Builders of positioning tables and light robot joints need a rotary servo actuator with a built-in gearbox. It bolts into a bore in their machine and turns a tool, pinion or link with hardly any lost motion. It must be short and light, because it often rides on another axis. It runs in coolant spray, in any position, without a fan. The machine has its own holding brake, and the servo drive stands in a cabinet. This is a premium product: accuracy comes before price.

| Need | Target or limit |
|---|---|
| Volume | 2,000 a year |
| Output torque | 182 N m peak; 72 N m continuous at standstill and low speed |
| Output speed | 375 rpm, reached in cycles |
| Payload | 30 kg |
| Axial load on the output | 4,800 N toward the rear |
| Side load | 4,400 N, acting 91 mm ahead of the mounting face |
| Backlash | 3 arcmin at most |
| Torsional stiffness | 55 N m/arcmin at least |
| Length with receptacles | 200 mm at most |
| Mounting flange | 160 mm across at most |
| Reach of any part from the axis | 105 mm at most |
| Mass | 9.5 kg at most |
| Protection | IP65 |
| Drive | 560 V DC bus; 7 A continuous, 20 A peak; reads a two-pole resolver (7 V, 10 kHz) and PTC thermistors |
| Cables | M23, one for power and one for signals |
| Machine seat | 110 h7 pilot, eight M5 screws on a 135 mm circle |
| Output face | 29 mm ahead of the mounting face; ISO 9409-1 without its locating-pin hole, 63 mm circle, 80 h7 rim, 40 H7 bore; M6 every 45°, and four more at 22.5° to either side of one diameter |

# The design

**What the output asks of the motor**

1. **The ratio is 16, so the rotor turns at 6,000 rpm.** At an assumed 97% per gear stage, the motor must give 182 / 16 / 0.94 = 12.1 N m at peak and 4.8 N m continuously. A ratio of 4 would need only one stage, but 47 N m from the motor. Even with a 130 mm stator that takes a stack of about 74 mm. Compared with 90 x 40 mm, this adds some 4.5 kg and breaks the mass limit.

2. **Motor and gearbox share one axis, and the first sun is pressed into the rotor shaft.** The actuator is 179 mm long with its receptacles. A coupling that grips two shafts over 12.5 mm each would add 25 mm and pass 200 mm.

**Sixteen to one inside a 110 mm pilot**

3. **There are two planetary stages.** In a single stage of 16, each planet is 7 sun diameters across. Three planets would then stand only 6.93 sun diameters apart, so they collide.

4. **The stages are coupled.** Only the output ring stands still, and the input ring turns with the output carrier: 1 + 72/24 x (1 + 72/18) = 16. Two fixed rings at 4 x 4 would load the output planets with 182 N m. Here they carry 4 x 57 = 228 N m, because the input ring pushes back with 46 N m. I accept that. The input ring gets a steel seat on the carrier and also serves as the nut that preloads the output bearings.

5. **The output stage has four planets of module 1, and the input stage three of module 0.7.** An output pin carries 228 N m / (4 x 24.13 mm) = 2,360 N. Two needle rows rated 6.1 kN each share it. An input pin carries 57 N m / (3 x 15.84 mm) = 1,200 N on one row rated 4.7 kN. All teeth have a 6° helix for quiet running, which costs 495 N of thrust on the output sun.

6. **Heat treatment follows the play that each wheel can spare.** Planets and output sun are nitrided 31CrMoV9, which stays round without ground flanks. The solid input sun has the most load cycles and more play, so it is case-hardened 16MnCr5. Both rings stay tempered 42CrMo4.

**Holding the tool without tilt**

7. **One output bearing stands on each side of the planets, back to back.** They are an 80 x 100 x 10 and a 70 x 90 x 10, with 36 mm between their middles. The side load tilts the pair with 4,400 N x 100 mm = 440 N m. Counting only those 36 mm, the front bearing carries 14.4 kN of its 17 kN and the rear one 10.0 kN of its 15 kN. The contact angles widen the real base. Both bearings ahead of the planets would leave 10 mm between middles.

8. **The output carrier is one piece with the flange** and holds each planet pin at both ends. No joint lies between the pins' seats and the output face.

9. **The input ring is centred by its pilot and held by eight M4 screws.** At 4 kN each and a friction of 0.095 on a 31 mm radius they hold about 95 N m, against 46 N m. Two dowels clock the ring and back the screws up.

**Keeping two suns in mesh**

10. **The output sun hangs in one 20 x 32 x 7 bearing and can tilt to centre itself.** The bearing takes the 495 N of thrust, 0.22 of its rating.

11. **The input sun relies on three pilots,** which share its 0.044 mm of radial room in the ring. Two join the housings and one centres the input ring. At the limits of their fits their play takes (0.037 + 0.044 + 0.034) / 2 = 0.057 mm, so the fits must be narrowed, or the parts paired by size, before release.

**4.8 N m without a fan**

12. **Twelve slots face ten surface magnets.** The stator is 90 mm across with a 55 mm bore and a 39.9 mm stack. The gap over the magnet band is 0.58 mm. I estimate 4.9 N m at 5.7 A and 13 N m at 17 A, still to be tested.

13. **An aramid band holds the magnets.** At 6,000 rpm each 11 g magnet pulls with 110 N. Ten of them stress the 0.3 x 40 mm band to about 15 MPa.

14. **The stator is bonded into an aluminium housing,** which carries the estimated 100 W of copper loss outward. How much of it the air and the machine's seat can take is still to be worked out. One thermistor per phase guards the winding.

15. **The rear rotor bearing is located, and the front one floats under a wave spring.** Heat can then lengthen the shaft freely.

**Oil in, coolant out, cables along the body**

16. **A pressure-type lip seal keeps gear oil out of the motor.** A 90 mm lip seal and a cap close the output, and O-rings close the housing joints and connector feet. The fill is 50 ml for a level axis and 85 ml for any other position, so that both stages dip.

17. **Two bought angled M23 receptacles face rearward on one pad** and reach 95 mm from the axis. Their leads drop through the pad, pass behind the winding and through two windows in the end wall, and end in keyed plugs and an earth lug under the rear cover. No cable crosses the moving joint.

**Making 2,000 a year**

- Gear housing and output carrier: forged 42CrMo4, turned, milled, bearing seats ground.
- Planets and suns: turned and hobbed, hardened, bores or seats ground. They are sorted into sets and run in, because their flanks are not finished after hardening.
- Input ring, input carrier, rotor shaft, sleeve and resolver spacer: turned. The carrier is also broached and milled. The inner teeth of gear housing and input ring are shaped on the lathe.
- Two housings and the rear cover: A356 gravity die castings with 2° draft on the housings' cast inner walls. This volume pays for a permanent mould, and only joints and seats need close machining.
- Laminations: stamped in a progressive die, 228,000 a year.
- Preload shim: laser-cut, picked by thickness.
- Bought: bearings, needles, pins, washers, seals, magnets, resolver, receptacles, plugs and screws.

**Assembly and service**

1. Press the front bearing on the output carrier. Grease needles and washers into the planets, slide these into their carriers and press in the pins.
2. Turn the output sun, with its bearing on, into mesh and secure the bearing with its snap ring.
3. Turn this stage into the gear housing. Add the rear bearing, shim, input carrier and input ring.
4. Fit the intermediate housing with its rotor seal.
5. Build, wire and test the motor as a unit, with the resolver aligned to the magnets.
6. Lower the motor on the gearbox, turning the rotor by its nut until the sun finds the mesh.
7. Close the rear cover, fit output seal and cap, fill with oil and run in.

Four screws in open scallops release the motor. Two threads in the cover jack it off its O-ring, which gives access to resolver and plugs.

**Check against the brief**

- Volume: the processes suit 2,000 a year; price not costed.
- Torque, 182 and 72 N m: to be tested, including the winding's temperature. I estimate that the input planets' flanks last without limit up to 130 N m, and for about 75,000 output turns each way at 182 N m. Full peak is for short moves.
- Speed, 375 rpm: to be tested; in cycles only.
- Payload, 30 kg: its 294 N is well within the bearings' ratings. Holding it with its centre 245 mm from a level axis takes the full 72 N m, which is to be tested.
- Axial and side loads: met one at a time, against the bearings' ratings (the axial load counts as at most 0.46 x 4.8 = 2.2 kN of the front bearing's 17 kN); both at once, and the bearings' life, are to be tested.
- Backlash, 3 arcmin: to be tested. The parts add up to 1.4 + 1.1 + 0.5 = 3.0, with nothing in reserve. The sets therefore need a closer limit on tooth thickness, which has to be set before release.
- Stiffness, 55 N m/arcmin: missed. I estimate 48, to be measured on the first article. Before release, the output stage must get gears of larger diameter at the same ratio, and its sun a thicker neck in a larger bearing, so that the whole twists at least 13% less (1 - 48/55); the sizes have to be worked out. The model still has the smaller gears, the thinner neck and the smaller bearing. The gear housing's wall, 19 mm thick round the ring's teeth, leaves room for this.
- Length: met, 179 of 200 mm.
- Flange: met, 145 of 160 mm.
- Reach: met, 95 of 105 mm.
- Mass: 8.5 kg estimated, to be weighed.
- IP65: to be tested.
- Drive: bus, resolver and thermistors match; the currents of 5.7 and 17 A are to be tested.
- Cables, machine seat and output face: met, with two M23 receptacles; a 110 h7 pilot and eight M5 clearance holes on 135 mm; and, 29 mm ahead, twelve M6 threads on 63 mm, an 80 h7 rim and a 40 H7 bore.

design.py (build123d, millimetres) builds the pieces and their assembly, and ends with product, the parts list, where each made piece names the folder of its shop programs. Part 1 of 2:

FILE: design.py
"""Rotary servo actuator: a 10-pole synchronous motor and a coupled two-stage helical planetary gearbox, 16 : 1.

Pieces on the centre line are drawn about z, with z = 0 on the mounting face, the output toward +z and +y up.
A turned outline is a list of (diameter, z), (diameter, z, chamfer) or (diameter, z, chamfer, radius of the arc that leads there).
A negative chamfer is a fillet. The outside runs from front to rear and the inside back again. A groove is (diameter of its floor, rear z, front z).
"""
import math

from build123d import *


FINE_EDGE, EDGE, LEAD = 0.2, 0.3, 0.5  # broken edges, lead-in chamfer
PLAY, PILOT_PLAY, COVER_PLAY, BOND = 0.03, 0.015, 0.06, 0.05  # play on the diameter: small pilots, the pilots that centre the input stage, the cover, bonded seats
PRESS, SLEEVE_FIT, DOWEL_FIT = 0.03, 0.04, 0.02  # interference on the diameter
SEAT_FIT, LIGHT_FIT = 0.02, 0.01  # bearing seats: m5 and N6; k5, or g5 where the ring slides on
PITCH = {2.5: 0.45, 3: 0.5, 4: 0.7, 6: 1, 8: 1}  # of the tapped holes
CLEAR = {2.5: 2.9, 3: 3.4, 4: 4.5, 5: 5.5}
DRILL_POINT = 140
TAP_RUN = 3  # pitches drilled beyond a thread
DRAFT = 2

# Gearing: 1 + 72 / 24 x (1 + 72 / 18) = 16. The input ring turns with the output carrier.
HELIX, PRESSURE_ANGLE = 6, 20  # suns left-handed, planets and rings right-handed; at 182 N m the output sun thrusts with 495 N, 0.22 C0 of its bearing
ADDENDUM, RING_ADDENDUM, DEDENDUM = 1, 0.8, 1.25  # in modules
# Backlash at the flange: 1.4 arcmin from the output stage, 1.1 from the input stage and 0.5 from the needles, 3 in all.
# The output sun hangs in one bearing and tilts to centre itself. The input sun has 0.044 of radial room in its ring, which the three pilots share.
THINNING, IN_SUN_THINNING = 0.004, 0.02  # of a finished tooth
QUENCH_GROWTH = 0.0007  # of its size; the case-hardened input sun is hobbed thinner by what this adds to a tooth
NITRIDE_GROWTH = 0.004  # of a tooth; the nitrided wheels are hobbed so much thinner
# The rings stay tempered at 300 HB, which bears their 530 MPa of flank pressure at peak; their involute is shaped on the lathe, not skived
# Planets and output sun are nitrided, which keeps them round and straight, in place of a quenched case with ground flanks
# Suns and planets are not honed after hardening: their seats are ground true to the teeth, and they are sorted into sets and run in
OUT_MODULE, OUT_SUN, OUT_PLANET, OUT_RING, OUT_PLANETS = 1, 24, 24, 72, 4
IN_MODULE, IN_SUN, IN_PLANET, IN_RING, IN_PLANETS = 0.7, 18, 27, 72, 3
OUT_Z, OUT_WIDTH, IN_Z, IN_WIDTH = -9, 21, -46, 11  # middle and width of each stage's planets
OVERHANG = 0.5  # suns and rings are so much wider on each side
WASHER_T, WASHER_SUNK, WASHER_PLAY, END_PLAY = 1, 0.5, 0.3, 0.2  # a thrust washer lies in a seat in each face of a planet
RATIO = 1 + OUT_RING / OUT_SUN * (1 + IN_RING / IN_SUN)
OUTPUT_ANGLE = 26


def pitch_d(module, teeth):
    return module * teeth / math.cos(math.radians(HELIX))


def helix_lead(module, teeth):
    return math.pi * pitch_d(module, teeth) / math.tan(math.radians(HELIX))


OUT_ORBIT, IN_ORBIT = pitch_d(OUT_MODULE, OUT_SUN + OUT_PLANET) / 2, pitch_d(IN_MODULE, IN_SUN + IN_PLANET) / 2
OUT_FRONT, OUT_REAR = OUT_Z + OUT_WIDTH / 2 + OVERHANG, OUT_Z - OUT_WIDTH / 2 - OVERHANG
IN_FRONT, IN_REAR = IN_Z + IN_WIDTH / 2 + OVERHANG, IN_Z - IN_WIDTH / 2 - OVERHANG
OUT_RING_TIP = pitch_d(OUT_MODULE, OUT_RING) - 2 * RING_ADDENDUM * OUT_MODULE
IN_RING_TIP = pitch_d(IN_MODULE, IN_RING) - 2 * RING_ADDENDUM * IN_MODULE


def tip_d(module, teeth):
    return pitch_d(module, teeth) + 2 * ADDENDUM * module


# Bearings and seals (bore, outside, width), and the z of their rear faces
FRONT_BEARING, FRONT_BEARING_Z = (80, 100, 10), 4  # 71816
REAR_BEARING, REAR_BEARING_Z = (70, 90, 10), -32  # 71814
SUN_BEARING, SUN_BEARING_Z = (20, 32, 7), -30  # 61804
FLOATING_BEARING, FLOATING_BEARING_Z = (17, 30, 7), -74  # 61903-2Z C3
FIXED_BEARING, FIXED_BEARING_Z = (12, 28, 8), -108  # 6001-2Z
SHIELD_T, SHIELD_SUNK, SHIELD_GAP = 0.3, 0.5, 0.2  # the rotor's bearings lie outside the oil, and shields keep their grease in
OUTPUT_SEAL, ROTOR_SEAL = (90, 105, 6), (16, 30, 7)
OUT_NEEDLES, IN_NEEDLES = (10, 14, 10), (8, 12, 10)  # K10x14x10, two to a planet, and K8x12x10; they run in the planets' ground bores
NEEDLE_PLAY, CAGE_PLAY = 0.002, 0.2  # the needles are sorted to their pin and bore
OUT_PIN, IN_PIN, WASHER_RIM = (OUT_NEEDLES[0], 45), (IN_NEEDLES[0], 22), 3  # h6
# An output pin slides through the rear cheek, which carries two bearings; it is pressed into the front cheek alone, and the input ring shuts it in
OUT_PIN_HOLE, IN_PIN_HOLE = OUT_PIN[0] - PRESS, IN_PIN[0] - PRESS  # fine-bored, and reamed undersize: the needles need the pins' full size
CLIP_T, CLIP_SLOT = 1.2, 1.3  # rings are picked by thickness, so that their bearings have no end float
SHAFT_RING, BORE_RING = (19.2, 22.7, 2.5), (29.8, 32.8, 8)  # flat snap rings WR20 and BR32: inside, outside, gap
FIXED_CLIP = (29.4, 4.8, 2.9, 2, 5.4)  # DIN 472: groove, lug, back, plier hole, gap
WAVE_OD, WAVE_ID, WAVE_T, WAVE_HIGH, WAVE_FREE = 29.6, 24.7, 0.4, 1.5, 2.6  # 45 N on the floating bearing
RELIEF_W, RELIEF_DEPTH = 2, 0.3  # where a ground seat meets its shoulder
CORD, CORD_DEPTH, CORD_SLOT = 1.5, 1.15, 2  # O-rings and their grooves
DOWEL, DOWEL_HOLE, DOWEL_DEPTH, DOWEL_ANGLE = (3, 10), 3.1, 5.5, 270  # clocks each housing on the next

# Gear housing
FLANGE_D, FLANGE_T, MOUNT_PCD, MOUNT_HOLES = 145, 8, 135, 8
PILOT_D, PILOT_L, NOSE_D, NOSE_L, NOSE_R = 110, 10, 107, 22, 49  # pilot 110 h7
BODY_D, GEAR_END = 113, -33  # under the blue housing
FRONT_ABUTMENT, REAR_ABUTMENT = 95, 85
JOINT_PCD, JOINT_SCREWS, JOINT_ANGLE, JOINT_THREAD = 106, 8, 22.5, 9  # M4
OIL_RING_D = 94  # bore of the O-ring in the rear face
SEAL_Z = NOSE_L - OUTPUT_SEAL[2]
SEAL_DIMPLE, SEAL_DIMPLES = (1.4, 0.8), 20  # in the seal's face
FRONT_SEAT_D, REAR_SEAT_D = FRONT_BEARING[1] - SEAT_FIT, REAR_BEARING[1] - SEAT_FIT
GEAR_HOUSING = (
    [(NOSE_D, NOSE_L, EDGE), (PILOT_D, PILOT_L, 0, NOSE_R), (PILOT_D, 0), (FLANGE_D, 0, LEAD), (FLANGE_D, -FLANGE_T, LEAD),
     (BODY_D - PILOT_PLAY, -FLANGE_T), (BODY_D - PILOT_PLAY, GEAR_END, LEAD)],
    [(REAR_SEAT_D, GEAR_END, LEAD), (REAR_SEAT_D, REAR_BEARING_Z + REAR_BEARING[2]), (REAR_ABUTMENT, REAR_BEARING_Z + REAR_BEARING[2]),
     (REAR_ABUTMENT, OUT_REAR), (OUT_RING_TIP, OUT_REAR, LEAD), (OUT_RING_TIP, OUT_FRONT, LEAD), (FRONT_ABUTMENT, OUT_FRONT),
     (FRONT_ABUTMENT, FRONT_BEARING_Z), (FRONT_SEAT_D, FRONT_BEARING_Z), (FRONT_SEAT_D, SEAL_Z, LEAD), (OUTPUT_SEAL[1], SEAL_Z),
     (OUTPUT_SEAL[1], NOSE_L, EDGE)])
PILOT_RELIEF = (PILOT_D - 2 * RELIEF_DEPTH, 0, RELIEF_W)
BODY_RELIEF = (BODY_D - 2 * RELIEF_DEPTH, -FLANGE_T - RELIEF_W, -FLANGE_T)

# Output carrier: ISO 9409-1 face with boss 80 h7, bolt circle 63 and centring bore 40 H7
FACE_Z, FACE_D, FACE_STEP, BOSS_D, SHOULDER_Z = 29, 73, 0.5, 80, 22.5
CENTRING_D, CENTRING_DEPTH, CAP_D, CAP_L = 40, 12, 24, 7
BOLT_PCD, BOLT_THREAD = 63, 10  # M6
BOLT_ANGLES = [side + step for side in (0, 180) for step in (-45, -22.5, 0, 22.5, 45, 90)]
PEG_PCD, PEG_D, PEG_DEPTH, PEG_HOLES = 85.5, 2.5, 4, 4  # for a pin spanner
CAP_Z, CAP_STOP_D, SUN_ROOM_D, SUN_ROOM_Z = 4.5, 21, 28.5, 3
CAGE_D, CARRIER_END, RAMP = 69, -34, 1  # a ramp on each cheek leads the planets into their windows
OUT_WINDOW = (33, OUT_WIDTH + 2 * (WASHER_T - WASHER_SUNK) + END_PLAY, 5.5)  # width, height, corner radius
RING_PCD, RING_SCREWS, RING_ANGLE, RING_THREAD = 62, 8, 22.5, 8.5  # M4
# The pilot alone centres the input ring. Its screws, at 4 kN each, hold 95 N m by friction, twice its 46 N m at peak; the dowels clock it and back them up
RING_DOWEL, RING_DOWEL_HOLE, RING_DOWEL_ANGLES = (4, 24), 4.05, (45, 225)  # pressed into the carrier, and a slip fit in the ring
FRONT_JOURNAL, REAR_JOURNAL = FRONT_BEARING[0] + SEAT_FIT, REAR_BEARING[0] + SEAT_FIT
OUTPUT_CARRIER = (
    [(FACE_D, FACE_Z), (FACE_D + 2 * FACE_STEP, FACE_Z - FACE_STEP), (BOSS_D, FACE_Z - FACE_STEP, LEAD), (BOSS_D, SHOULDER_Z), (OUTPUT_SEAL[0], SHOULDER_Z, LEAD),
     (OUTPUT_SEAL[0], FRONT_BEARING_Z + FRONT_BEARING[2], EDGE), (FRONT_JOURNAL, FRONT_BEARING_Z + FRONT_BEARING[2]),
     (FRONT_JOURNAL, OUT_FRONT + RAMP, LEAD), (CAGE_D + 2 * RAMP, OUT_FRONT + RAMP), (CAGE_D, OUT_FRONT), (CAGE_D, OUT_REAR), (REAR_JOURNAL, OUT_REAR - RAMP),
     (REAR_JOURNAL, CARRIER_END, LEAD)],
    [(SUN_BEARING[1], CARRIER_END, LEAD), (SUN_BEARING[1], SUN_BEARING_Z + SUN_BEARING[2]), (SUN_ROOM_D, SUN_BEARING_Z + SUN_BEARING[2]),
     (SUN_ROOM_D, SUN_ROOM_Z), (CAP_STOP_D, SUN_ROOM_Z), (CAP_STOP_D, CAP_Z), (CAP_D, CAP_Z), (CAP_D, FACE_Z - CENTRING_DEPTH, LEAD),
     (CENTRING_D, FACE_Z - CENTRING_DEPTH), (CENTRING_D, FACE_Z, LEAD)])
CARRIER_RELIEF = (FRONT_BEARING[0] - 2 * RELIEF_DEPTH, FRONT_BEARING_Z + FRONT_BEARING[2] - RELIEF_W, FRONT_BEARING_Z + FRONT_BEARING[2])
SUN_RING_Z = SUN_BEARING_Z - CLIP_T
BORE_RING_GROOVE = (BORE_RING[1], SUN_RING_Z, SUN_RING_Z + CLIP_SLOT)

# Input ring, which also preloads the output bearings through the shim
INPUT_RING_D, INPUT_RING_ROOM, SHIM_T, SHIM_GAP = 76, 55, 0.5, 0.3
RING_PILOT_D = REAR_JOURNAL + PILOT_PLAY
INPUT_RING = (
    [(INPUT_RING_D, REAR_BEARING_Z - SHIM_T, EDGE), (INPUT_RING_D, IN_REAR, LEAD)],
    [(IN_RING_TIP, IN_REAR, EDGE), (IN_RING_TIP, IN_FRONT, LEAD), (INPUT_RING_ROOM, IN_FRONT), (INPUT_RING_ROOM, CARRIER_END),
     (RING_PILOT_D, CARRIER_END), (RING_PILOT_D, REAR_BEARING_Z - SHIM_T, EDGE)])

# Input carrier and the output sun, pressed together on a 15 square for 59 N m; collar and snap ring pass the sun's thrust to its bearing
DRIVE_D, DRIVE_FLATS, DRIVE_Z, DRIVE_END, DRIVE_FLOOR = 18, 15, -32.4, -39.3, -39.5
HUB_D, INPUT_CARRIER_D, INPUT_CARRIER_Z, INPUT_CARRIER_BORE = 23, 48, -34.5, 18.5
IN_WINDOW = (26.5, IN_WIDTH + 2 * (WASHER_T - WASHER_SUNK) + END_PLAY, 4.2)
INPUT_CARRIER = (
    [(HUB_D, DRIVE_Z, EDGE), (HUB_D, INPUT_CARRIER_Z), (INPUT_CARRIER_D, INPUT_CARRIER_Z, LEAD), (INPUT_CARRIER_D, IN_FRONT + RAMP), (INPUT_CARRIER_D - RAMP, IN_FRONT),
     (INPUT_CARRIER_D - RAMP, IN_REAR), (INPUT_CARRIER_D, IN_REAR - RAMP), (INPUT_CARRIER_D, INPUT_CARRIER_Z - IN_PIN[1], LEAD)],
    [(INPUT_CARRIER_BORE, INPUT_CARRIER_Z - IN_PIN[1], LEAD), (INPUT_CARRIER_BORE, DRIVE_FLOOR), (DRIVE_FLATS - 0.5, DRIVE_FLOOR), (DRIVE_FLATS - 0.5, DRIVE_Z, LEAD)])
OUT_SUN_COLLAR, SUN_JOURNAL = 21.5, SUN_BEARING[0] + LIGHT_FIT
OUTPUT_SUN = (
    [(tip_d(OUT_MODULE, OUT_SUN), OUT_FRONT, LEAD), (tip_d(OUT_MODULE, OUT_SUN), OUT_REAR, LEAD), (OUT_SUN_COLLAR, OUT_REAR),
     (OUT_SUN_COLLAR, SUN_BEARING_Z + SUN_BEARING[2]), (SUN_JOURNAL, SUN_BEARING_Z + SUN_BEARING[2]), (SUN_JOURNAL, DRIVE_Z, EDGE),
     (DRIVE_D + PRESS, DRIVE_Z), (DRIVE_D + PRESS, DRIVE_END, LEAD)],
    [(0, DRIVE_END), (0, OUT_FRONT)])
SHAFT_RING_GROOVE = (SHAFT_RING[0], SUN_RING_Z, SUN_RING_Z + CLIP_SLOT)


def planet_outline(module, teeth, width, needles):
    face, floor, bore, seat = width / 2, width / 2 - WASHER_SUNK, needles[1], needles[0] + 2 * WASHER_RIM + WASHER_PLAY
    return ([(tip_d(module, teeth), face, LEAD), (tip_d(module, teeth), -face, LEAD)],
            [(seat, -face), (seat, -floor), (bore, -floor, EDGE), (bore, floor, EDGE), (seat, floor), (seat, face)])


OUTPUT_PLANET = planet_outline(OUT_MODULE, OUT_PLANET, OUT_WIDTH, OUT_NEEDLES)
INPUT_PLANET = planet_outline(IN_MODULE, IN_PLANET, IN_WIDTH, IN_NEEDLES)

# Blue intermediate housing with the bearing wall
BLUE_D, BLUE_FRONT, BLUE_END = 119, -8.2, -70
WAIST_D, WAIST_Z, WAIST_HALF = 114.5, -50.5, 16
WAIST_R = (WAIST_HALF ** 2 + ((BLUE_D - WAIST_D) / 2) ** 2) / (2 * (BLUE_D - WAIST_D))  # four like arcs
GEAR_ROOM_D, WALL_FRONT, WALL_REAR, WALL_BORE = 80, -57.5, -61.5, 24
SPIGOT_D, SPIGOT_Z, WINDING_ROOM_D = 96, -64.5, 87
BEARING_BOSS_D, BEARING_BOSS_END = 37.5, -75
JOINT_HEAD_D, JOINT_HEAD_Z = 7.5, -65.5
PLUG_Z, PLUG_SEAT, PLUG_POCKET = -41, 53.5, 13  # oil plug M8 x 1 on the far side
WAVE_Z = FLOATING_BEARING_Z + FLOATING_BEARING[2]
CAST_R = 1.5


def drafted(d, depth):
    """A diameter after so much depth of draft; a negative depth narrows it."""
    return d + 2 * depth * math.tan(math.radians(DRAFT))


INTERMEDIATE_HOUSING = (
    [(BLUE_D, BLUE_FRONT, EDGE), (BLUE_D, WAIST_Z + WAIST_HALF), ((BLUE_D + WAIST_D) / 2, WAIST_Z + WAIST_HALF / 2, 0, WAIST_R),
     ((BLUE_D + WAIST_D) / 2, WAIST_Z - WAIST_HALF / 2, 0, -WAIST_R), (BLUE_D, WAIST_Z - WAIST_HALF, 0, WAIST_R), (BLUE_D, BLUE_END, EDGE)],
    [(SPIGOT_D, BLUE_END, 0.8), (SPIGOT_D, SPIGOT_Z + LEAD), (WINDING_ROOM_D, SPIGOT_Z + LEAD),
     (drafted(WINDING_ROOM_D, SPIGOT_Z + LEAD - WALL_REAR), WALL_REAR, -CAST_R), (drafted(BEARING_BOSS_D, WALL_REAR - BEARING_BOSS_END), WALL_REAR, -CAST_R),
     (BEARING_BOSS_D, BEARING_BOSS_END), (FLOATING_BEARING[1], BEARING_BOSS_END, LEAD), (FLOATING_BEARING[1], WAVE_Z + WAVE_HIGH),
     (WALL_BORE, WAVE_Z + WAVE_HIGH), (WALL_BORE, WALL_FRONT - ROTOR_SEAL[2]), (ROTOR_SEAL[1], WALL_FRONT - ROTOR_SEAL[2]), (ROTOR_SEAL[1], WALL_FRONT, LEAD),
     (GEAR_ROOM_D, WALL_FRONT, 1), (GEAR_ROOM_D, GEAR_END, LEAD), (BODY_D, GEAR_END), (BODY_D, BLUE_FRONT, LEAD)])

# Motor: 12 slots with tooth coils and 10 surface magnets; it cogs by less than 1 % of its 4.8 N m
# The copper loses 100 W at 5.7 A, and the iron 40 W at 6000 rpm, which is 500 Hz
STATOR_D, STATOR_BORE, STACK_Z, SHEET_T, SHEETS = 90, 55, -109, 0.35, 114
STACK_L, ROTOR_L = SHEETS * SHEET_T, 40
SLOTS, TOOTH_W, SLOT_FLOOR_D, SLOT_MOUTH, TOOTH_TIP, TOOTH_NECK, SLOT_R = 12, 7.4, 81.5, 2.5, 1, 2.3, 0.6
COIL_INNER, COIL_OUTER, COIL_HEAD = 29.7, 39.3, 4.5  # 52 turns of 0.8 wire; the heads keep 3 mm from earthed metal
NEEDLE_LANE = 2  # stays free between two coils, for the winding needle
LINK_RING, LINK_Z = (57, 67, 2.5), -115.5  # joins the coils in star and carries the two sockets
SENSOR, SENSOR_R, SENSOR_ANGLES = (3, NEEDLE_LANE, 7), 35.2, (300, 240, 180)  # one thermistor to a phase, in the slot between two of its coils
POLES, MAGNET_T, MAGNET_ARC, BAND_T = 10, 2.6, 32, 0.3
SLEEVE_D, SLEEVE_BORE, SLEEVE_RECESS, SLEEVE_FRONT, SLEEVE_REAR = 48, 19, 40, -77, -95
SHAFT_NOSE, SHAFT_COLLAR, SHAFT_NECK, SHAFT_END = -53.5, 21, 16, -135.3
SHANK_D, SHANK_L, IN_SUN_COLLAR = 9, 12.5, 10.8  # the input sun's shank ends short of the bearing's seat, and is pressed in dry, js5 in H5
RESOLVER_D, RESOLVER_BORE, RESOLVER_L, RESOLVER_Z = 36.83, 9.525, 16, -127.5  # size 15
RESOLVER_HEAD_D, RESOLVER_GAP_D, RESOLVER_SEAT, RESOLVER_PROUD = 31, 20, -115, 0.3
NUT_THREAD, NUT_FLATS, NUT_T, SPACER_D = 8, 13, 6.8, 15  # M8 x 1
FLOATING_JOURNAL, FIXED_JOURNAL, FIXED_SEAT_D = FLOATING_BEARING[0] + LIGHT_FIT, FIXED_BEARING[0] - LIGHT_FIT, FIXED_BEARING[1] - SEAT_FIT
MAGNET_D = SLEEVE_D + BOND + 2 * MAGNET_T
ROTOR_SLEEVE = (
    [(SLEEVE_D, STACK_Z + ROTOR_L, EDGE), (SLEEVE_D, STACK_Z, EDGE)],
    [(SLEEVE_RECESS, STACK_Z, EDGE), (SLEEVE_RECESS, SLEEVE_REAR), (SLEEVE_BORE, SLEEVE_REAR, LEAD), (SLEEVE_BORE, SLEEVE_FRONT, LEAD),
     (SLEEVE_RECESS, SLEEVE_FRONT), (SLEEVE_RECESS, STACK_Z + ROTOR_L, EDGE)])
ROTOR_SHAFT = (
    [(ROTOR_SEAL[0], SHAFT_NOSE, 0.8), (ROTOR_SEAL[0], WAVE_Z + 1.5), (FLOATING_JOURNAL, WAVE_Z + 1), (FLOATING_JOURNAL, FLOATING_BEARING_Z),
     (SHAFT_COLLAR, FLOATING_BEARING_Z, EDGE), (SHAFT_COLLAR, SLEEVE_FRONT, EDGE), (SLEEVE_BORE + SLEEVE_FIT, SLEEVE_FRONT), (SLEEVE_BORE + SLEEVE_FIT, SLEEVE_REAR, LEAD),
     (SHAFT_NECK, SLEEVE_REAR), (SHAFT_NECK, FIXED_BEARING_Z + FIXED_BEARING[2], EDGE), (FIXED_JOURNAL, FIXED_BEARING_Z + FIXED_BEARING[2]),
     (FIXED_JOURNAL, FIXED_BEARING_Z + EDGE, LEAD), (RESOLVER_BORE - PLAY, FIXED_BEARING_Z + EDGE), (RESOLVER_BORE - PLAY, RESOLVER_Z + RELIEF_W, EDGE),
     (NUT_THREAD, RESOLVER_Z + RELIEF_W), (NUT_THREAD, SHAFT_END, 0.7)],
    [(0, SHAFT_END), (0, SHAFT_NOSE)])
THREAD_RELIEF = (6.5, RESOLVER_Z, RESOLVER_Z + RELIEF_W)
INPUT_SUN = (
    [(tip_d(IN_MODULE, IN_SUN), IN_FRONT, LEAD), (tip_d(IN_MODULE, IN_SUN), IN_REAR, EDGE), (IN_SUN_COLLAR, IN_REAR), (IN_SUN_COLLAR, SHAFT_NOSE),
     (SHANK_D + PRESS, SHAFT_NOSE), (SHANK_D + PRESS, SHAFT_NOSE - SHANK_L, LEAD)],
    [(0, SHAFT_NOSE - SHANK_L), (0, IN_FRONT)])
RESOLVER_SPACER = (
    [(SPACER_D, FIXED_BEARING_Z, EDGE), (SPACER_D, RESOLVER_Z + RESOLVER_L, EDGE)],
    [(RESOLVER_BORE + 0.075, RESOLVER_Z + RESOLVER_L), (RESOLVER_BORE + 0.075, FIXED_BEARING_Z, EDGE)])

# Grey motor housing and rear cover: one barrel line runs over both
MOTOR_END, COVER_EDGE, BARREL_R, BARREL_CREST = -124, -129.5, 310, -60
SCALLOP_Z, SCALLOP_R, SCALLOP_FLOOR, SCALLOP_FLARE, SCALLOP_DRAFT = -96, 4.5, 49.2, 12, 1
MOTOR_SCREWS, MOTOR_ANGLE, MOTOR_THREAD = 4, 45, 10.5  # M4, on the joint's bolt circle
PAD_Y, PAD_HALF, PAD_REAR, PAD_FRONT, PAD_R = 53.5, 27, -122, -95.5, 3
PAD_BREAK_FROM, PAD_BREAK_OUT = 8, 0.2  # the pad's broken edge starts where it stands clear of the barrel; its vee lies just outside the edge
SOCKET_Z, SOCKET_X, SOCKET_HOLES, SOCKET_THREAD = -108.5, 14, 19.8, 6  # M23 flange, M2.5 on a 19.8 square
LEAD_HOLE = (17, 18)  # under each connector
FLOOR_Z, STACK_STOP_D, TOWER_D, TOWER_Z, BEARING_TOWER_D, BEARING_TOWER_Z = -120, 87, 50, -111, 36.5, -96.5
REGISTER_D, REGISTER_BORE, REGISTER_END = 82, 76, -128.5
WINDOW_D, WINDOW_PCD, WINDOW_EDGE, WINDOW_FROM, WINDOW_ARC = 9, 64, 0.4, 35, 25  # a way on each side of the top for the receptacles' leads and plugs
PHASE_ANGLE, THERMISTOR_ANGLE = 270, 330  # the stator's sockets stand through two holes in the end wall, which clock it
CLAMP_PCD, CLAMP_ANGLES, EARTH_ANGLE = 44, (90, 210, 330), 270  # M3
COVER_PCD, COVER_SCREWS, COVER_THREAD, COVER_HEAD_D, COVER_HEAD_Z = 92, 4, 7.5, 6, -128  # M3
JACK_ANGLES = (22.5, 202.5)  # two M4 threads, in which screws jack the cover off its O-ring
COVER_CROWN, COVER_WALL, COVER_RIM = -139.5, 3, 1.5


def barrel_d(z):
    rise = lambda at: math.sqrt(BARREL_R ** 2 - (at - BARREL_CREST) ** 2)
    return BLUE_D + 2 * (rise(z) - rise(BLUE_END))


def dome_r(d, height):
    return ((d / 2) ** 2 + height ** 2) / (2 * height)


MOTOR_HOUSING = (
    [(SPIGOT_D - PILOT_PLAY, SPIGOT_Z, LEAD), (SPIGOT_D - PILOT_PLAY, BLUE_END), (BLUE_D - 2 * EDGE, BLUE_END), (barrel_d(BLUE_END - EDGE), BLUE_END - EDGE),
     (barrel_d(MOTOR_END + LEAD), MOTOR_END + LEAD, 0, BARREL_R), (barrel_d(MOTOR_END) - 2 * LEAD, MOTOR_END),
     (REGISTER_D - COVER_PLAY, MOTOR_END), (REGISTER_D - COVER_PLAY, REGISTER_END, LEAD)],
    [(REGISTER_BORE, REGISTER_END, EDGE), (REGISTER_BORE, MOTOR_END), (RESOLVER_D + PLAY, MOTOR_END, EDGE), (RESOLVER_D + PLAY, RESOLVER_SEAT),
     (RESOLVER_HEAD_D + 1, RESOLVER_SEAT), (RESOLVER_HEAD_D + 1, TOWER_Z), (WALL_BORE, TOWER_Z), (WALL_BORE, FIXED_BEARING_Z), (FIXED_SEAT_D, FIXED_BEARING_Z),
     (FIXED_SEAT_D, BEARING_TOWER_Z, LEAD), (BEARING_TOWER_D, BEARING_TOWER_Z), (drafted(BEARING_TOWER_D, BEARING_TOWER_Z - TOWER_Z), TOWER_Z, -CAST_R),
     (TOWER_D, TOWER_Z, -CAST_R), (drafted(TOWER_D, TOWER_Z - FLOOR_Z), FLOOR_Z, -CAST_R), (drafted(STACK_STOP_D, FLOOR_Z - STACK_Z), FLOOR_Z, -CAST_R),
     (STACK_STOP_D, STACK_Z), (STATOR_D + BOND, STACK_Z), (STATOR_D + BOND, SPIGOT_Z, LEAD)])
SPIGOT_GROOVE = (SPIGOT_D - 2 * CORD_DEPTH, BLUE_END + 1.5, BLUE_END + 1.5 + CORD_SLOT)
REGISTER_GROOVE = (REGISTER_D - 2 * CORD_DEPTH, MOTOR_END - 1 - CORD_SLOT, MOTOR_END - 1)
FIXED_CLIP_Z = FIXED_BEARING_Z + FIXED_BEARING[2]
FIXED_CLIP_GROOVE = (FIXED_CLIP[0], FIXED_CLIP_Z + CLIP_T - CLIP_SLOT, FIXED_CLIP_Z + CLIP_T)
COVER_BACK_D, COVER_ROOM_D, COVER_ROOM_Z, COVER_ROOM_R, COVER_DOME_D = barrel_d(COVER_EDGE) - 2 * COVER_RIM, 79, -131.3, 2.5, 75.4
REAR_COVER = (
    [(barrel_d(MOTOR_END), MOTOR_END, LEAD), (barrel_d(COVER_EDGE), COVER_EDGE), (COVER_BACK_D, COVER_EDGE - COVER_RIM, 0, 1.5 * COVER_RIM),
     (0, COVER_CROWN, 0, dome_r(COVER_BACK_D, COVER_EDGE - COVER_RIM - COVER_CROWN))],
    [(0, COVER_CROWN + COVER_WALL), (COVER_DOME_D, COVER_ROOM_Z, 0, -dome_r(COVER_DOME_D, COVER_ROOM_Z - COVER_CROWN - COVER_WALL)),
     (COVER_ROOM_D, REGISTER_END - LEAD, 0, -COVER_ROOM_R), (REGISTER_D, REGISTER_END - LEAD), (REGISTER_D, MOTOR_END, 0.8)])

# M23 angled receptacle: z up from the pad, the barrel toward -x
FOOT_W, FOOT_T, FOOT_R, NECK_D, NECK_H, SWIVEL_D, SWIVEL_H, NECK_BORE = 25.4, 2.7, 2.5, 25, 10.5, 20, 13, 17
COLLAR_D, COLLAR_H, HOOD_D, HOOD_AXIS, HOOD_REAR, HOOD_NOSE, HOOD_TOP, NOSE_RIB = 27.8, 2, 25.4, 25, -22.5, 15.5, 40.5, 3.6
THREAD_D, THREAD_END, MOUTH_D, INSERT_X, INSERT_L = 23, -41.5, 19, -33, 11  # M23 x 1
FOOT_RING_D = 19
GRIP_RIBS, GRIP_RIB_X = ((36, 1.5), (0, -4.5), (-36, -11), (-72, -16)), -21  # along each side of the barrel: angle above its axis and front end; their rear end
SPANNER_FLAT, SPANNER_X, SPANNER_SIZE, CAP_H = (7, 10.5, 2), -12, 23, 4.5
POWER_LEAD, SIGNAL_LEAD, SENSOR_LEAD = 2, 0.9, 0.5  # 1.5, 0.14 and 0.05 mm2

# Keyed sockets under the cover, and the angled plugs on the receptacles' leads
MATE_D, MATE_BORE, MATE_DEPTH, MATE_KEY, PLUG_HEAD = 8.6, 7, 3, 1.2, 4
STATOR_MATE_Z, RESOLVER_MATE_Z, RESOLVER_MATE_R = -125, -128.3, 20  # their mouths
PHASE_KEY, THERMISTOR_KEY, RESOLVER_KEY = 0, 90, 180

# Position zones: the output planets' pins; the input planets' pins and the bearings' seats; seats that are turned in a second holding
PIN_ZONE, SEAT_ZONE, RECHUCKED_ZONE = 0.015, 0.02, 0.03
GEAR_SPIGOT_BAND, MOTOR_SPIGOT_BAND = (0, PILOT_PLAY), (PILOT_PLAY - 0.022, PILOT_PLAY)  # h5 and h6 of their bores' sizes

AXIS_HEIGHT = FLANGE_D / 2
UP, DOWN = (Align.CENTER, Align.CENTER, Align.MIN), (Align.CENTER, Align.CENTER, Align.MAX)


def corners(outline):
    """The outside and the inside of an outline with its corners cut, as (diameter, z, radius of the arc that leads there)."""
    loop, sides = outline[0] + outline[1], ([], [])
    for k, point in enumerate(loop):
        d, z, size, radius = (*point, 0, 0)[:4]
        side = sides[k >= len(outline[0])]
        if not size:
            side.append((d, z, radius))
            continue
        back, on = (Vector((other[0] - d) / 2, other[1] - z).normalized() for other in (loop[k - 1], loop[(k + 1) % len(loop)]))
        leg = size if size > 0 else -size / math.tan(math.radians(back.get_angle(on) / 2))
        for way, arc in ((back, radius), (on, 0 if size > 0 else math.copysign(size, back.cross(on).Z))):
            side.append((d + 2 * way.X * leg, z + way.Y * leg, arc))
    return sides


def section(outline):
    """The half section of a turned piece."""
    points = sum(corners(outline), [])
    with BuildSketch(Plane.XZ) as sketch:
        with BuildLine():
            for (d0, z0, _), (d1, z1, radius) in zip(points, points[1:] + points[:1]):
                if radius:
                    RadiusArc((d0 / 2, z0), (d1 / 2, z1), radius)
                else:
                    Line((d0 / 2, z0), (d1 / 2, z1))
        make_face()
    return sketch.sketch


def band(inner, outer, rear, front):
    """The half section of a plain ring."""
    return section(([(outer, front), (outer, rear)], [(inner, rear), (inner, front)]))


def groove(sizes, seat_d):
    floor, rear, front = sizes
    revolve(band(*sorted((floor, seat_d + math.copysign(1, seat_d - floor))), rear, front), Axis.Z, mode=Mode.SUBTRACT)


def polar(radius, angle):
    return radius * math.cos(math.radians(angle)), radius * math.sin(math.radians(angle))


def spaced(count, first=0):
    return [first + 360 * k / count for k in range(count)]


def bolt_circle(pcd, angles):
    return [polar(pcd / 2, angle) for angle in angles]


def front_face(z):
    return Plane.XY.offset(z)


def rear_face(z):
    return Plane.XY.offset(z).reverse()


def holes(face, points, steps, chamfer_size=EDGE, pointed=False):
    """Holes into a face, at points (x, y) of the piece or in space; steps are (diameter, depth), the widest first."""
    (mouth, _), (last, depth) = steps[0], steps[-1]
    wall, top = [(mouth + 2 * chamfer_size, 0), (mouth, -chamfer_size)] if chamfer_size else [(mouth, 0)], 0
    for k, (d, deep) in enumerate(steps):
        wall += [(d, -top)] * (k > 0) + [(d, -deep)]
        top = deep
    tip = depth + pointed * last / 2 / math.tan(math.radians(DRILL_POINT / 2))
    with BuildPart(mode=Mode.PRIVATE) as tool:
        revolve(section((wall, [(0, -tip), (0, 0)])), Axis.Z)
    with Locations(*[Plane((*point, face.origin.Z)[:3], z_dir=face.z_dir).location for point in points]):
        add(tool.part, mode=Mode.SUBTRACT)


def tapped(face, points, size, depth, run=TAP_RUN, chamfer_size=EDGE):
    holes(face, points, [(size, depth), (size - PITCH[size], depth + run * PITCH[size])], chamfer_size, True)


def reamed(face, points, d, depth):
    holes(face, points, [(d, depth), (round(d) - 0.2, depth + 1)], EDGE, True)


def tooth_half_angle(module, teeth, radius, thinning):
    """Half of the angle that an involute tooth spans at a radius."""
    pitch_r = pitch_d(module, teeth) / 2
    angle = math.atan(math.tan(math.radians(PRESSURE_ANGLE)) / math.cos(math.radians(HELIX)))
    there = math.acos(min(pitch_r * math.cos(angle) / radius, 1))
    return math.degrees(math.pi / teeth / 2 - thinning / pitch_r / 2 + math.tan(angle) - angle - math.tan(there) + there)


def cut_teeth(module, teeth, hand, middle, width, ring=False, thinning=THINNING):
    """One helical gap, patterned round. At its middle a wheel has a tooth on +x, and a ring a gap."""
    pitch_r, way = pitch_d(module, teeth) / 2, 1 if ring else -1
    floor, mouth = pitch_r + way * DEDENDUM * module, pitch_r - way * (ADDENDUM + 0.2) * module
    steps = 3 if ring else 6
    radii = [floor + (mouth - floor) * k / steps for k in range(steps + 1)]
    flank = [(r, tooth_half_angle(module, teeth, r, -thinning) if ring else 180 / teeth - tooth_half_angle(module, teeth, r, thinning)) for r in radii]
    with BuildPart(mode=Mode.PRIVATE) as gap:
        for part in (-0.5, 0, 0.5) if ring else (-0.5, -0.17, 0.17, 0.5):
            rise = (width + 0.5) * part
            centre = (0 if ring else 180 / teeth) + hand * 360 * rise / helix_lead(module, teeth)
            left, right = ([polar(r, centre + side * half) for r, half in flank] for side in (1, -1))
            with BuildSketch(front_face(middle + rise)):
                with BuildLine():
                    Spline(left)
                    Line(left[-1], right[-1])
                    Spline(right[::-1])
                    Line(right[0], left[0])
                make_face()
        loft()
    with PolarLocations(0, teeth):
        add(gap.part, mode=Mode.SUBTRACT)


def scallops():
    """The four ways for the motor screws, which open toward the rear."""
    with BuildPart(mode=Mode.PRIVATE) as one:
        for z in (SCALLOP_Z, COVER_CROWN - 2):
            radius = SCALLOP_R + (SCALLOP_Z - z) * math.tan(math.radians(SCALLOP_DRAFT))
            centre, reach = Vector(SCALLOP_FLOOR + SCALLOP_R, 0), 10
            lips = [centre + Vector(polar(radius, side * (90 + SCALLOP_FLARE))) for side in (1, -1)]
            ends = [lip + Vector(polar(reach, side * SCALLOP_FLARE)) for lip, side in zip(lips, (1, -1))]
            with BuildSketch(Plane.XY.offset(z)):
                with BuildLine():
                    ThreePointArc(lips[0], centre - Vector(radius, 0), lips[1])
                    Polyline(lips[1], ends[1], ends[0], lips[0])
                make_face()
        loft(ruled=True)
    return [one.part.rotate(Axis.Z, angle) for angle in spaced(MOTOR_SCREWS, MOTOR_ANGLE)]


def connector_pad(top, front):
    """The block under the connectors, which widens toward the front by its draft."""
    with BuildPart(mode=Mode.PRIVATE) as pad:
        for z in (PAD_REAR, front):
            grow = (z - PAD_REAR) * math.tan(math.radians(SCALLOP_DRAFT))
            with BuildSketch(Plane.XY.offset(z)):
                Polygon((-PAD_HALF - grow, top + grow), (-PAD_HALF - grow, 40), (0, 48), (PAD_HALF + grow, 40), (PAD_HALF + grow, top + grow), align=None)
        loft(ruled=True)
    return pad.part


def pad_roots(body):
    """The edges where the pad's two sides meet the barrel."""
    return [edge for edge in body.edges() if edge.geom_type != GeomType.LINE and edge.bounding_box().size.Z > 15 and abs(abs(edge.center().X) - PAD_HALF) < 1]


JOINT_POINTS = bolt_circle(JOINT_PCD, spaced(JOINT_SCREWS, JOINT_ANGLE))
MOTOR_POINTS = bolt_circle(JOINT_PCD, spaced(MOTOR_SCREWS, MOTOR_ANGLE))
DOWEL_POINTS = bolt_circle(JOINT_PCD, [DOWEL_ANGLE])
MOUNT_POINTS = bolt_circle(MOUNT_PCD, spaced(MOUNT_HOLES))
BOLT_POINTS = bolt_circle(BOLT_PCD, BOLT_ANGLES)
PEG_POINTS = bolt_circle(PEG_PCD, spaced(PEG_HOLES))
RING_POINTS = bolt_circle(RING_PCD, spaced(RING_SCREWS, RING_ANGLE))
RING_DOWEL_POINTS = bolt_circle(RING_PCD, RING_DOWEL_ANGLES)
OUT_PIN_POINTS = bolt_circle(2 * OUT_ORBIT, spaced(OUT_PLANETS))
IN_PIN_POINTS = bolt_circle(2 * IN_ORBIT, spaced(IN_PLANETS))
COVER_POINTS = bolt_circle(COVER_PCD, spaced(COVER_SCREWS))
CLAMP_POINTS = bolt_circle(CLAMP_PCD, CLAMP_ANGLES)
EARTH_POINTS = bolt_circle(CLAMP_PCD, [EARTH_ANGLE])
JACK_POINTS = bolt_circle(COVER_PCD, JACK_ANGLES)
MATE_POINTS = bolt_circle(WINDOW_PCD, (PHASE_ANGLE, THERMISTOR_ANGLE))
WINDOW_STARTS = (90 - WINDOW_FROM - WINDOW_ARC, 90 + WINDOW_FROM)
SOCKET_POINTS = [(side * SOCKET_X, PAD_Y, SOCKET_Z) for side in (-1, 1)]
SOCKET_SCREW_POINTS = [(x + u * SOCKET_HOLES / 2, y, z + v * SOCKET_HOLES / 2) for x, y, z in SOCKET_POINTS for u in (-1, 1) for v in (-1, 1)]
RING_DOWEL_DEPTH = RING_DOWEL[1] - (CARRIER_END - IN_REAR)
PAD_RAMP = [(barrel_d(PAD_FRONT + 4) - 0.4, PAD_FRONT + 4.2), (BLUE_D + 8, PAD_FRONT - 1)]  # the turned front end of the pad
PAD_EDGES = [[(side * PAD_BREAK_FROM, PAD_Y, PAD_REAR - PAD_BREAK_OUT),
              *[(side * (PAD_HALF + PAD_BREAK_OUT + (z - PAD_REAR) * math.tan(math.radians(SCALLOP_DRAFT))), PAD_Y, z) for z in (PAD_REAR - PAD_BREAK_OUT, PAD_FRONT - EDGE)]]
             for side in (-1, 1)]


def make_gear_housing():
    with BuildPart() as housing:
        revolve(section(GEAR_HOUSING), Axis.Z)
        groove(PILOT_RELIEF, PILOT_D)
        groove(BODY_RELIEF, BODY_D)
        holes(front_face(0), MOUNT_POINTS, [(CLEAR[5], FLANGE_T)], LEAD)
        holes(rear_face(-FLANGE_T), MOUNT_POINTS, [(CLEAR[5], FLANGE_T / 2)], EDGE)
        tapped(rear_face(GEAR_END), JOINT_POINTS, 4, JOINT_THREAD)
        reamed(rear_face(GEAR_END), DOWEL_POINTS, DOWEL[0] - DOWEL_FIT, DOWEL[1] / 2)
        revolve(band(OIL_RING_D + CORD - CORD_SLOT, OIL_RING_D + CORD + CORD_SLOT, GEAR_END, GEAR_END + CORD_DEPTH), Axis.Z, mode=Mode.SUBTRACT)
        cut_teeth(OUT_MODULE, OUT_RING, 1, OUT_Z, OUT_FRONT - OUT_REAR, ring=True)
    return housing.part


def make_output_carrier():
    with BuildPart() as carrier:
        revolve(section(OUTPUT_CARRIER), Axis.Z)
        groove(CARRIER_RELIEF, FRONT_BEARING[0])
        groove(BORE_RING_GROOVE, SUN_BEARING[1])
        for angle in (0, 90):  # windows for the planets
            with BuildSketch(Plane((0, 0, OUT_Z), x_dir=polar(1, angle + 90), z_dir=polar(1, angle))):
                RectangleRounded(*OUT_WINDOW)
            extrude(amount=CAGE_D / 2 + 1, both=True, mode=Mode.SUBTRACT)
        tapped(front_face(FACE_Z), BOLT_POINTS, 6, BOLT_THREAD)
        holes(front_face(SHOULDER_Z), PEG_POINTS, [(PEG_D, PEG_DEPTH)], FINE_EDGE, True)
        reamed(rear_face(CARRIER_END), OUT_PIN_POINTS, OUT_PIN_HOLE, OUT_PIN[1])
        holes(rear_face(CARRIER_END), OUT_PIN_POINTS, [(OUT_PIN[0], OUT_Z - CARRIER_END)])
        tapped(rear_face(CARRIER_END), RING_POINTS, 4, RING_THREAD)
        reamed(rear_face(CARRIER_END), RING_DOWEL_POINTS, RING_DOWEL[0] - DOWEL_FIT, RING_DOWEL_DEPTH)
    return carrier.part


def make_preload_shim():
    with BuildPart() as shim:
        with BuildSketch():
            Circle(INPUT_RING_D / 2)
            Circle((REAR_BEARING[0] + SHIM_GAP) / 2, mode=Mode.SUBTRACT)
        extrude(amount=SHIM_T)
    return shim.part


def make_input_ring():
    with BuildPart() as ring:
        revolve(section(INPUT_RING), Axis.Z)
        holes(rear_face(IN_REAR), RING_POINTS, [(CLEAR[4], CARRIER_END - IN_REAR)])
        holes(rear_face(IN_REAR), RING_DOWEL_POINTS, [(RING_DOWEL_HOLE, CARRIER_END - IN_REAR)])
        cut_teeth(IN_MODULE, IN_RING, 1, IN_Z, IN_FRONT - IN_REAR, ring=True)
    return ring.part


def make_input_carrier():
    with BuildPart() as carrier:
        revolve(section(INPUT_CARRIER), Axis.Z)
        with BuildSketch(front_face(DRIVE_Z)):  # for the output sun
            Circle(DRIVE_D / 2)
            Rectangle(DRIVE_FLATS, DRIVE_FLATS, mode=Mode.INTERSECT)
        extrude(amount=IN_Z - DRIVE_Z, mode=Mode.SUBTRACT)
        for angle in spaced(IN_PLANETS):  # windows for the planets
            with BuildSketch(Plane((*polar(4, angle), IN_Z), x_dir=polar(1, angle + 90), z_dir=polar(1, angle))):
                RectangleRounded(*IN_WINDOW)
            extrude(amount=INPUT_CARRIER_D / 2, mode=Mode.SUBTRACT)
        holes(rear_face(INPUT_CARRIER_Z - IN_PIN[1]), IN_PIN_POINTS, [(IN_PIN_HOLE, IN_PIN[1])])
    return carrier.part


def make_output_sun():
    with BuildPart() as sun:
        revolve(section(OUTPUT_SUN), Axis.Z)
        with BuildSketch(front_face(DRIVE_END)):  # four flats
            Circle(DRIVE_D)
            Rectangle(DRIVE_FLATS + PRESS, DRIVE_FLATS + PRESS, mode=Mode.SUBTRACT)
        extrude(amount=DRIVE_Z - DRIVE_END, mode=Mode.SUBTRACT)
        chamfer(sun.faces().sort_by(Axis.Z)[0].edges().filter_by(GeomType.LINE), EDGE)
        groove(SHAFT_RING_GROOVE, SUN_JOURNAL)
        cut_teeth(OUT_MODULE, OUT_SUN, -1, OUT_Z, OUT_FRONT - OUT_REAR)
    return sun.part


def make_input_sun():
    with BuildPart() as sun:
        revolve(section(INPUT_SUN), Axis.Z)
        cut_teeth(IN_MODULE, IN_SUN, -1, IN_Z, IN_FRONT - IN_REAR, thinning=IN_SUN_THINNING)
    return sun.part


def make_output_planet():
    with BuildPart() as planet:
        revolve(section(OUTPUT_PLANET), Axis.Z)
        cut_teeth(OUT_MODULE, OUT_PLANET, 1, 0, OUT_WIDTH)
    return planet.part


def make_input_planet():
    with BuildPart() as planet:
        revolve(section(INPUT_PLANET), Axis.Z)
        cut_teeth(IN_MODULE, IN_PLANET, 1, 0, IN_WIDTH)
    return planet.part


def make_intermediate_housing():
    with BuildPart() as housing:
        revolve(section(INTERMEDIATE_HOUSING), Axis.Z)
        holes(rear_face(BLUE_END), JOINT_POINTS, [(JOINT_HEAD_D, JOINT_HEAD_Z - BLUE_END), (CLEAR[4], GEAR_END - BLUE_END)], 0)
        tapped(rear_face(BLUE_END), MOTOR_POINTS, 4, MOTOR_THREAD)
        reamed(rear_face(BLUE_END), DOWEL_POINTS, DOWEL[0] - DOWEL_FIT, DOWEL[1] / 2)
        holes(front_face(GEAR_END), DOWEL_POINTS, [(DOWEL_HOLE, DOWEL_DEPTH)], 0, True)
        holes(Plane.YZ, [(BLUE_D / 2, 0, PLUG_Z)], [(PLUG_POCKET, BLUE_D / 2 - PLUG_SEAT), (8, (BLUE_D - GEAR_ROOM_D) / 2 + 1)], 0)
    return housing.part


def make_motor_housing():
    with BuildPart() as housing:
        add(connector_pad(PAD_Y + 1, PAD_FRONT + 6))
        revolve(section((PAD_RAMP + [(PAD_RAMP[1][0], MOTOR_END)], [(STATOR_D + 4, MOTOR_END), (STATOR_D + 4, PAD_RAMP[0][1])])), Axis.Z, mode=Mode.INTERSECT)
        revolve(section(MOTOR_HOUSING), Axis.Z)
        fillet(pad_roots(housing.part), CAST_R)
        with BuildSketch(Plane.YZ) as flat:  # the connectors' seat
            with Locations((PAD_Y, PAD_FRONT + PAD_R)):
                Rectangle(10, PAD_FRONT + PAD_R - MOTOR_END + 1, align=(Align.MIN, Align.MAX))
            fillet(flat.vertices().group_by(Axis.X)[0].sort_by(Axis.Y)[-1], PAD_R)
        extrude(amount=PAD_HALF + 5, both=True, mode=Mode.SUBTRACT)
        for points in PAD_EDGES:  # the seat's broken edges
            with BuildLine() as edge:
                Polyline(points)
            with BuildSketch(Plane(points[0], x_dir=(0, 1, 0), z_dir=(1, 0, 0))):
                RegularPolygon(EDGE + PAD_BREAK_OUT, 4)
            sweep(path=edge.line, transition=Transition.RIGHT, mode=Mode.SUBTRACT)
        add(scallops(), mode=Mode.SUBTRACT)
        groove(SPIGOT_GROOVE, SPIGOT_D)
        groove(REGISTER_GROOVE, REGISTER_D)
        groove(FIXED_CLIP_GROOVE, FIXED_BEARING[1])
        holes(front_face(BLUE_END), MOTOR_POINTS, [(CLEAR[4], BLUE_END - SCALLOP_Z)], 0)
        holes(front_face(BLUE_END), DOWEL_POINTS, [(DOWEL_HOLE, DOWEL_DEPTH)], 0, True)
        tapped(rear_face(MOTOR_END), COVER_POINTS + CLAMP_POINTS + EARTH_POINTS, 3, COVER_THREAD, chamfer_size=0)
        for face in (rear_face(MOTOR_END), front_face(FLOOR_Z)):
            holes(face, MATE_POINTS, [(WINDOW_D, FLOOR_Z - MOTOR_END - 1)], WINDOW_EDGE)
        with BuildSketch(front_face(FLOOR_Z)):  # the ways for the leads
            for start in WINDOW_STARTS:
                SlotArc(Edge.make_circle(WINDOW_PCD / 2, start_angle=start, end_angle=start + WINDOW_ARC), WINDOW_D)
        extrude(amount=MOTOR_END - FLOOR_Z, mode=Mode.SUBTRACT)
        chamfer(housing.edges(Select.LAST).filter_by(GeomType.CIRCLE), WINDOW_EDGE)
        holes(Plane.ZX, SOCKET_POINTS, [LEAD_HOLE], LEAD)
        tapped(Plane.ZX, SOCKET_SCREW_POINTS, 2.5, SOCKET_THREAD, 2, 0)
    return housing.part


def make_rear_cover():
    with BuildPart() as cover:
        revolve(section(REAR_COVER), Axis.Z)
        add(scallops(), mode=Mode.SUBTRACT)
        holes(rear_face(COVER_CROWN), COVER_POINTS, [(COVER_HEAD_D, COVER_HEAD_Z - COVER_CROWN), (CLEAR[3], MOTOR_END - COVER_CROWN)], 0)
        holes(rear_face(COVER_CROWN), JACK_POINTS, [(COVER_HEAD_D, COVER_HEAD_Z - COVER_CROWN), (4, MOTOR_END - COVER_CROWN)], 0)
    return cover.part

def slot_corners():
    """One stator slot about +x, from its mouth round to its mouth."""
    tooth = 180 / SLOTS
    flank = lambda r: polar(r, tooth - math.degrees(math.asin(TOOTH_W / 2 / r)))
    half = [(STATOR_BORE / 2 - 1, SLOT_MOUTH / 2), (STATOR_BORE / 2 + TOOTH_TIP, SLOT_MOUTH / 2), flank(STATOR_BORE / 2 + TOOTH_NECK), flank(SLOT_FLOOR_D / 2)]
    return [(x, -y) for x, y in half] + [(SLOT_FLOOR_D / 2, 0)] + half[::-1]


def make_lamination():
    with BuildSketch() as slot:
        Polygon(*slot_corners(), align=None)
        fillet(slot.vertices().group_by(Axis.X)[-2], SLOT_R)
    with BuildPart() as lamination:
        with BuildSketch():
            Circle(STATOR_D / 2)
            Circle(STATOR_BORE / 2, mode=Mode.SUBTRACT)
            with PolarLocations(0, SLOTS):
                add(slot.sketch, mode=Mode.SUBTRACT)
        extrude(amount=SHEET_T)
    return lamination.part


def make_winding():
    with BuildPart(mode=Mode.PRIVATE) as coil:  # with its slot liners
        for radius in (COIL_INNER, COIL_OUTER):
            with BuildSketch(Plane.YZ.offset(radius)):
                RectangleRounded(2 * radius * math.tan(math.pi / SLOTS) - NEEDLE_LANE / math.cos(math.pi / SLOTS), STACK_L + 2 * COIL_HEAD, COIL_HEAD - 0.5)
        loft(ruled=True)
        Box(STATOR_D, TOOTH_W, STACK_L, mode=Mode.SUBTRACT)
    with BuildPart() as winding:
        revolve(band(*LINK_RING[:2], LINK_Z - STACK_Z, LINK_Z - STACK_Z + LINK_RING[2]), Axis.Z)
        with Locations((0, 0, STACK_L / 2)):
            with PolarLocations(0, SLOTS, 180 / SLOTS):
                add(coil.part)
    return winding.part


def make_rotor_shaft():
    with BuildPart() as shaft:
        revolve(section(ROTOR_SHAFT), Axis.Z)
        groove(THREAD_RELIEF, NUT_THREAD)
        reamed(front_face(SHAFT_NOSE), [(0, 0)], SHANK_D, SHANK_L + LEAD)
    return shaft.part


def make_rotor_sleeve():
    with BuildPart() as sleeve:
        revolve(section(ROTOR_SLEEVE), Axis.Z)
    return sleeve.part


def make_resolver_spacer():
    with BuildPart() as spacer:
        revolve(section(RESOLVER_SPACER), Axis.Z)
    return spacer.part


# Bought pieces


def make_ring(inner, outer, height):
    with BuildPart() as ring:
        revolve(band(inner, outer, 0, height), Axis.Z)
    return ring.part


def make_magnet():
    with BuildPart() as magnet:
        revolve(band(SLEEVE_D + BOND, MAGNET_D, 0, ROTOR_L), Axis.Z, MAGNET_ARC)
    return magnet.part


def ball_sizes(sizes):
    bore, outside, _ = sizes
    return (bore + outside) / 2, (outside - bore) / 4


def make_bearing_ring(sizes, outer, angular=False, shielded=False):
    """An angular-contact outer ring has no shoulder at its top."""
    (pitch, ball), width = ball_sizes(sizes), sizes[2]
    inner_d, outer_d = (pitch + 0.6 * ball, sizes[1]) if outer else (sizes[0], pitch - 0.6 * ball)
    with BuildPart() as ring:
        with BuildSketch(Plane.XZ) as half:
            with Locations(((inner_d + outer_d) / 4, width / 2)):
                Rectangle((outer_d - inner_d) / 2, width)
            chamfer(half.vertices().group_by(Axis.X)[-1 if outer else 0], LEAD if width >= 10 else EDGE)
            with Locations((pitch / 2, width / 2)):
                Circle(0.505 * ball, mode=Mode.SUBTRACT)
                if angular and outer:
                    Rectangle(0.95 * ball, width / 2, align=(Align.CENTER, Align.MIN), mode=Mode.SUBTRACT)
            if shielded:
                with Locations((inner_d / 2, SHIELD_SUNK), (inner_d / 2, width - SHIELD_SUNK)):
                    Rectangle(0.6 * ball - SHIELD_GAP, SHIELD_T, align=(Align.MAX, Align.CENTER))
        revolve(axis=Axis.Z)
    return ring.part


def make_bearing_balls(sizes):
    (pitch, ball), width = ball_sizes(sizes), sizes[2]
    with BuildPart() as balls:
        revolve(band(pitch - 0.35 * ball, pitch + 0.35 * ball, width / 2 - 0.2 * ball, width / 2 + 0.6 * ball), Axis.Z)  # the cage
        with Locations((0, 0, width / 2)):
            with PolarLocations(pitch / 2, int(1.85 * pitch / ball)):
                Sphere(ball / 2)
    return balls.part


def make_needles(sizes):
    bore, outside, width = sizes
    needle, middle = (outside - bore - NEEDLE_PLAY) / 2, (bore + outside) / 4
    with BuildPart() as needles:
        Cylinder(middle + 0.25 * needle, width - CAGE_PLAY)  # the cage
        Cylinder(middle - 0.2 * needle, width, mode=Mode.SUBTRACT)
        with PolarLocations(middle, int(2.1 * middle)):
            Cylinder(needle / 2, width - 2.2)
    return needles.part


def make_pin(d, length):
    with BuildPart() as pin:
        revolve(section(([(0.9 * d, length), (d, length - 0.18 * d), (d, 0, 0.06 * d)], [(0, 0), (0, length)])), Axis.Z)
    return pin.part


def make_screw(d, length):
    """ISO 4762"""
    head, key = {2.5: (4.5, 2), 3: (5.5, 2.5), 4: (7, 3)}[d]
    with BuildPart() as screw:
        revolve(section(([(head, d, 0.1 * d), (head, 0), (d, 0), (d, -length, 0.12 * d)], [(0, -length), (0, d)])), Axis.Z)
        with BuildSketch(front_face(d)):
            RegularPolygon(key / 2, 6, major_radius=False)
        extrude(amount=-0.55 * d, mode=Mode.SUBTRACT)
    return screw.part


def make_shaft_seal(sizes, dimples=0):
    """The air side lies on z = 0; the lip and its garter spring face the oil."""
    bore, outside, width = sizes
    room = (outside - bore) / 2
    case = [(0.5, 0), (0.96, 0), (1, 0.05), (1, 0.9), (0.93, 1), (0.76, 1), (0.72, 0.95), (0.72, 0.36)]
    lip = [(0.3, 0.36), (0.25, 0.46), (0.36, 0.58), (0.42, 0.66), (0.36, 0.76), (0.36, 0.88), (0.23, 0.95), (0, 0.72), (0.16, 0.36), (0, 0.16), (0, 0.1), (0.14, 0.16),
           (0.42, 0.16)]
    with BuildPart() as seal:
        with BuildSketch(Plane.XZ):
            Polygon(*[(bore / 2 + a * room, b * width) for a, b in case + lip], align=None)
        revolve(axis=Axis.Z)
        if dimples:
            holes(rear_face(0), bolt_circle(bore + 1.4 * room, spaced(dimples)), [SEAL_DIMPLE], 0)
    return seal.part


def make_end_cap():
    with BuildPart() as cap:
        revolve(section(([(CAP_D, CAP_L, LEAD), (CAP_D, 0, LEAD)], [(CAP_D - 4, 0), (CAP_D - 4, CAP_L - 2), (0, CAP_L - 2), (0, CAP_L)])), Axis.Z)
    return cap.part


def make_o_ring(bore):
    with BuildPart() as ring:
        Torus((bore + CORD) / 2, CORD / 2)
    return ring.part


def make_circlip(groove_d, lug, back, hole, gap):
    """DIN 472, as it sits in its groove"""
    outer = groove_d / 2
    reach, across = outer - lug + hole, gap / 2 + hole
    turn = math.asin(across / reach)
    with BuildPart() as ring:
        with BuildSketch():
            Circle(outer + back)
            with Locations((0, -0.2 * back)):
                Circle(outer - 0.8 * back, mode=Mode.SUBTRACT)
            with Locations(Rot(0, 0, math.degrees(turn)) * Pos(-gap / 4, -outer)):
                Rectangle(2 * hole + gap / 2, 2 * lug)
            mirror(about=Plane.YZ)
            Circle(outer, mode=Mode.INTERSECT)
            Rectangle(gap, 2 * outer, align=(Align.CENTER, Align.MAX), mode=Mode.SUBTRACT)
            with Locations(*[(side * across, -reach * math.cos(turn)) for side in (-1, 1)]):
                Circle(hole / 2, mode=Mode.SUBTRACT)
        extrude(amount=CLIP_T)
    return ring.part


def make_snap_ring(inner, outer, gap):
    with BuildPart() as ring:
        with BuildSketch():
            Circle(outer / 2)
            Circle(inner / 2, mode=Mode.SUBTRACT)
            Rectangle(gap, outer, align=(Align.CENTER, Align.MAX), mode=Mode.SUBTRACT)
        extrude(amount=CLIP_T)
    return ring.part


def make_wave_washer():
    wave = (WAVE_HIGH - WAVE_T) / 2
    rim = lambda d: Edge.make_spline([(*polar(d / 2, a), wave + wave * math.cos(math.radians(3 * a))) for a in spaced(36)], periodic=True)
    with BuildPart() as washer:
        extrude(Face.make_surface_from_curves(rim(WAVE_ID), rim(WAVE_OD)), amount=WAVE_T, dir=(0, 0, 1))
    return washer.part


def make_oil_plug():
    """DIN 908 M8 x 1"""
    with BuildPart() as plug:
        revolve(section(([(12, 3, LEAD), (12, 0), (6.4, 0), (6.4, -1.5), (8, -1.5), (8, -8, 0.7)], [(0, -8), (0, 3)])), Axis.Z)
        with BuildSketch(front_face(3)):
            RegularPolygon(2, 6, major_radius=False)
        extrude(amount=-4, mode=Mode.SUBTRACT)
    return plug.part
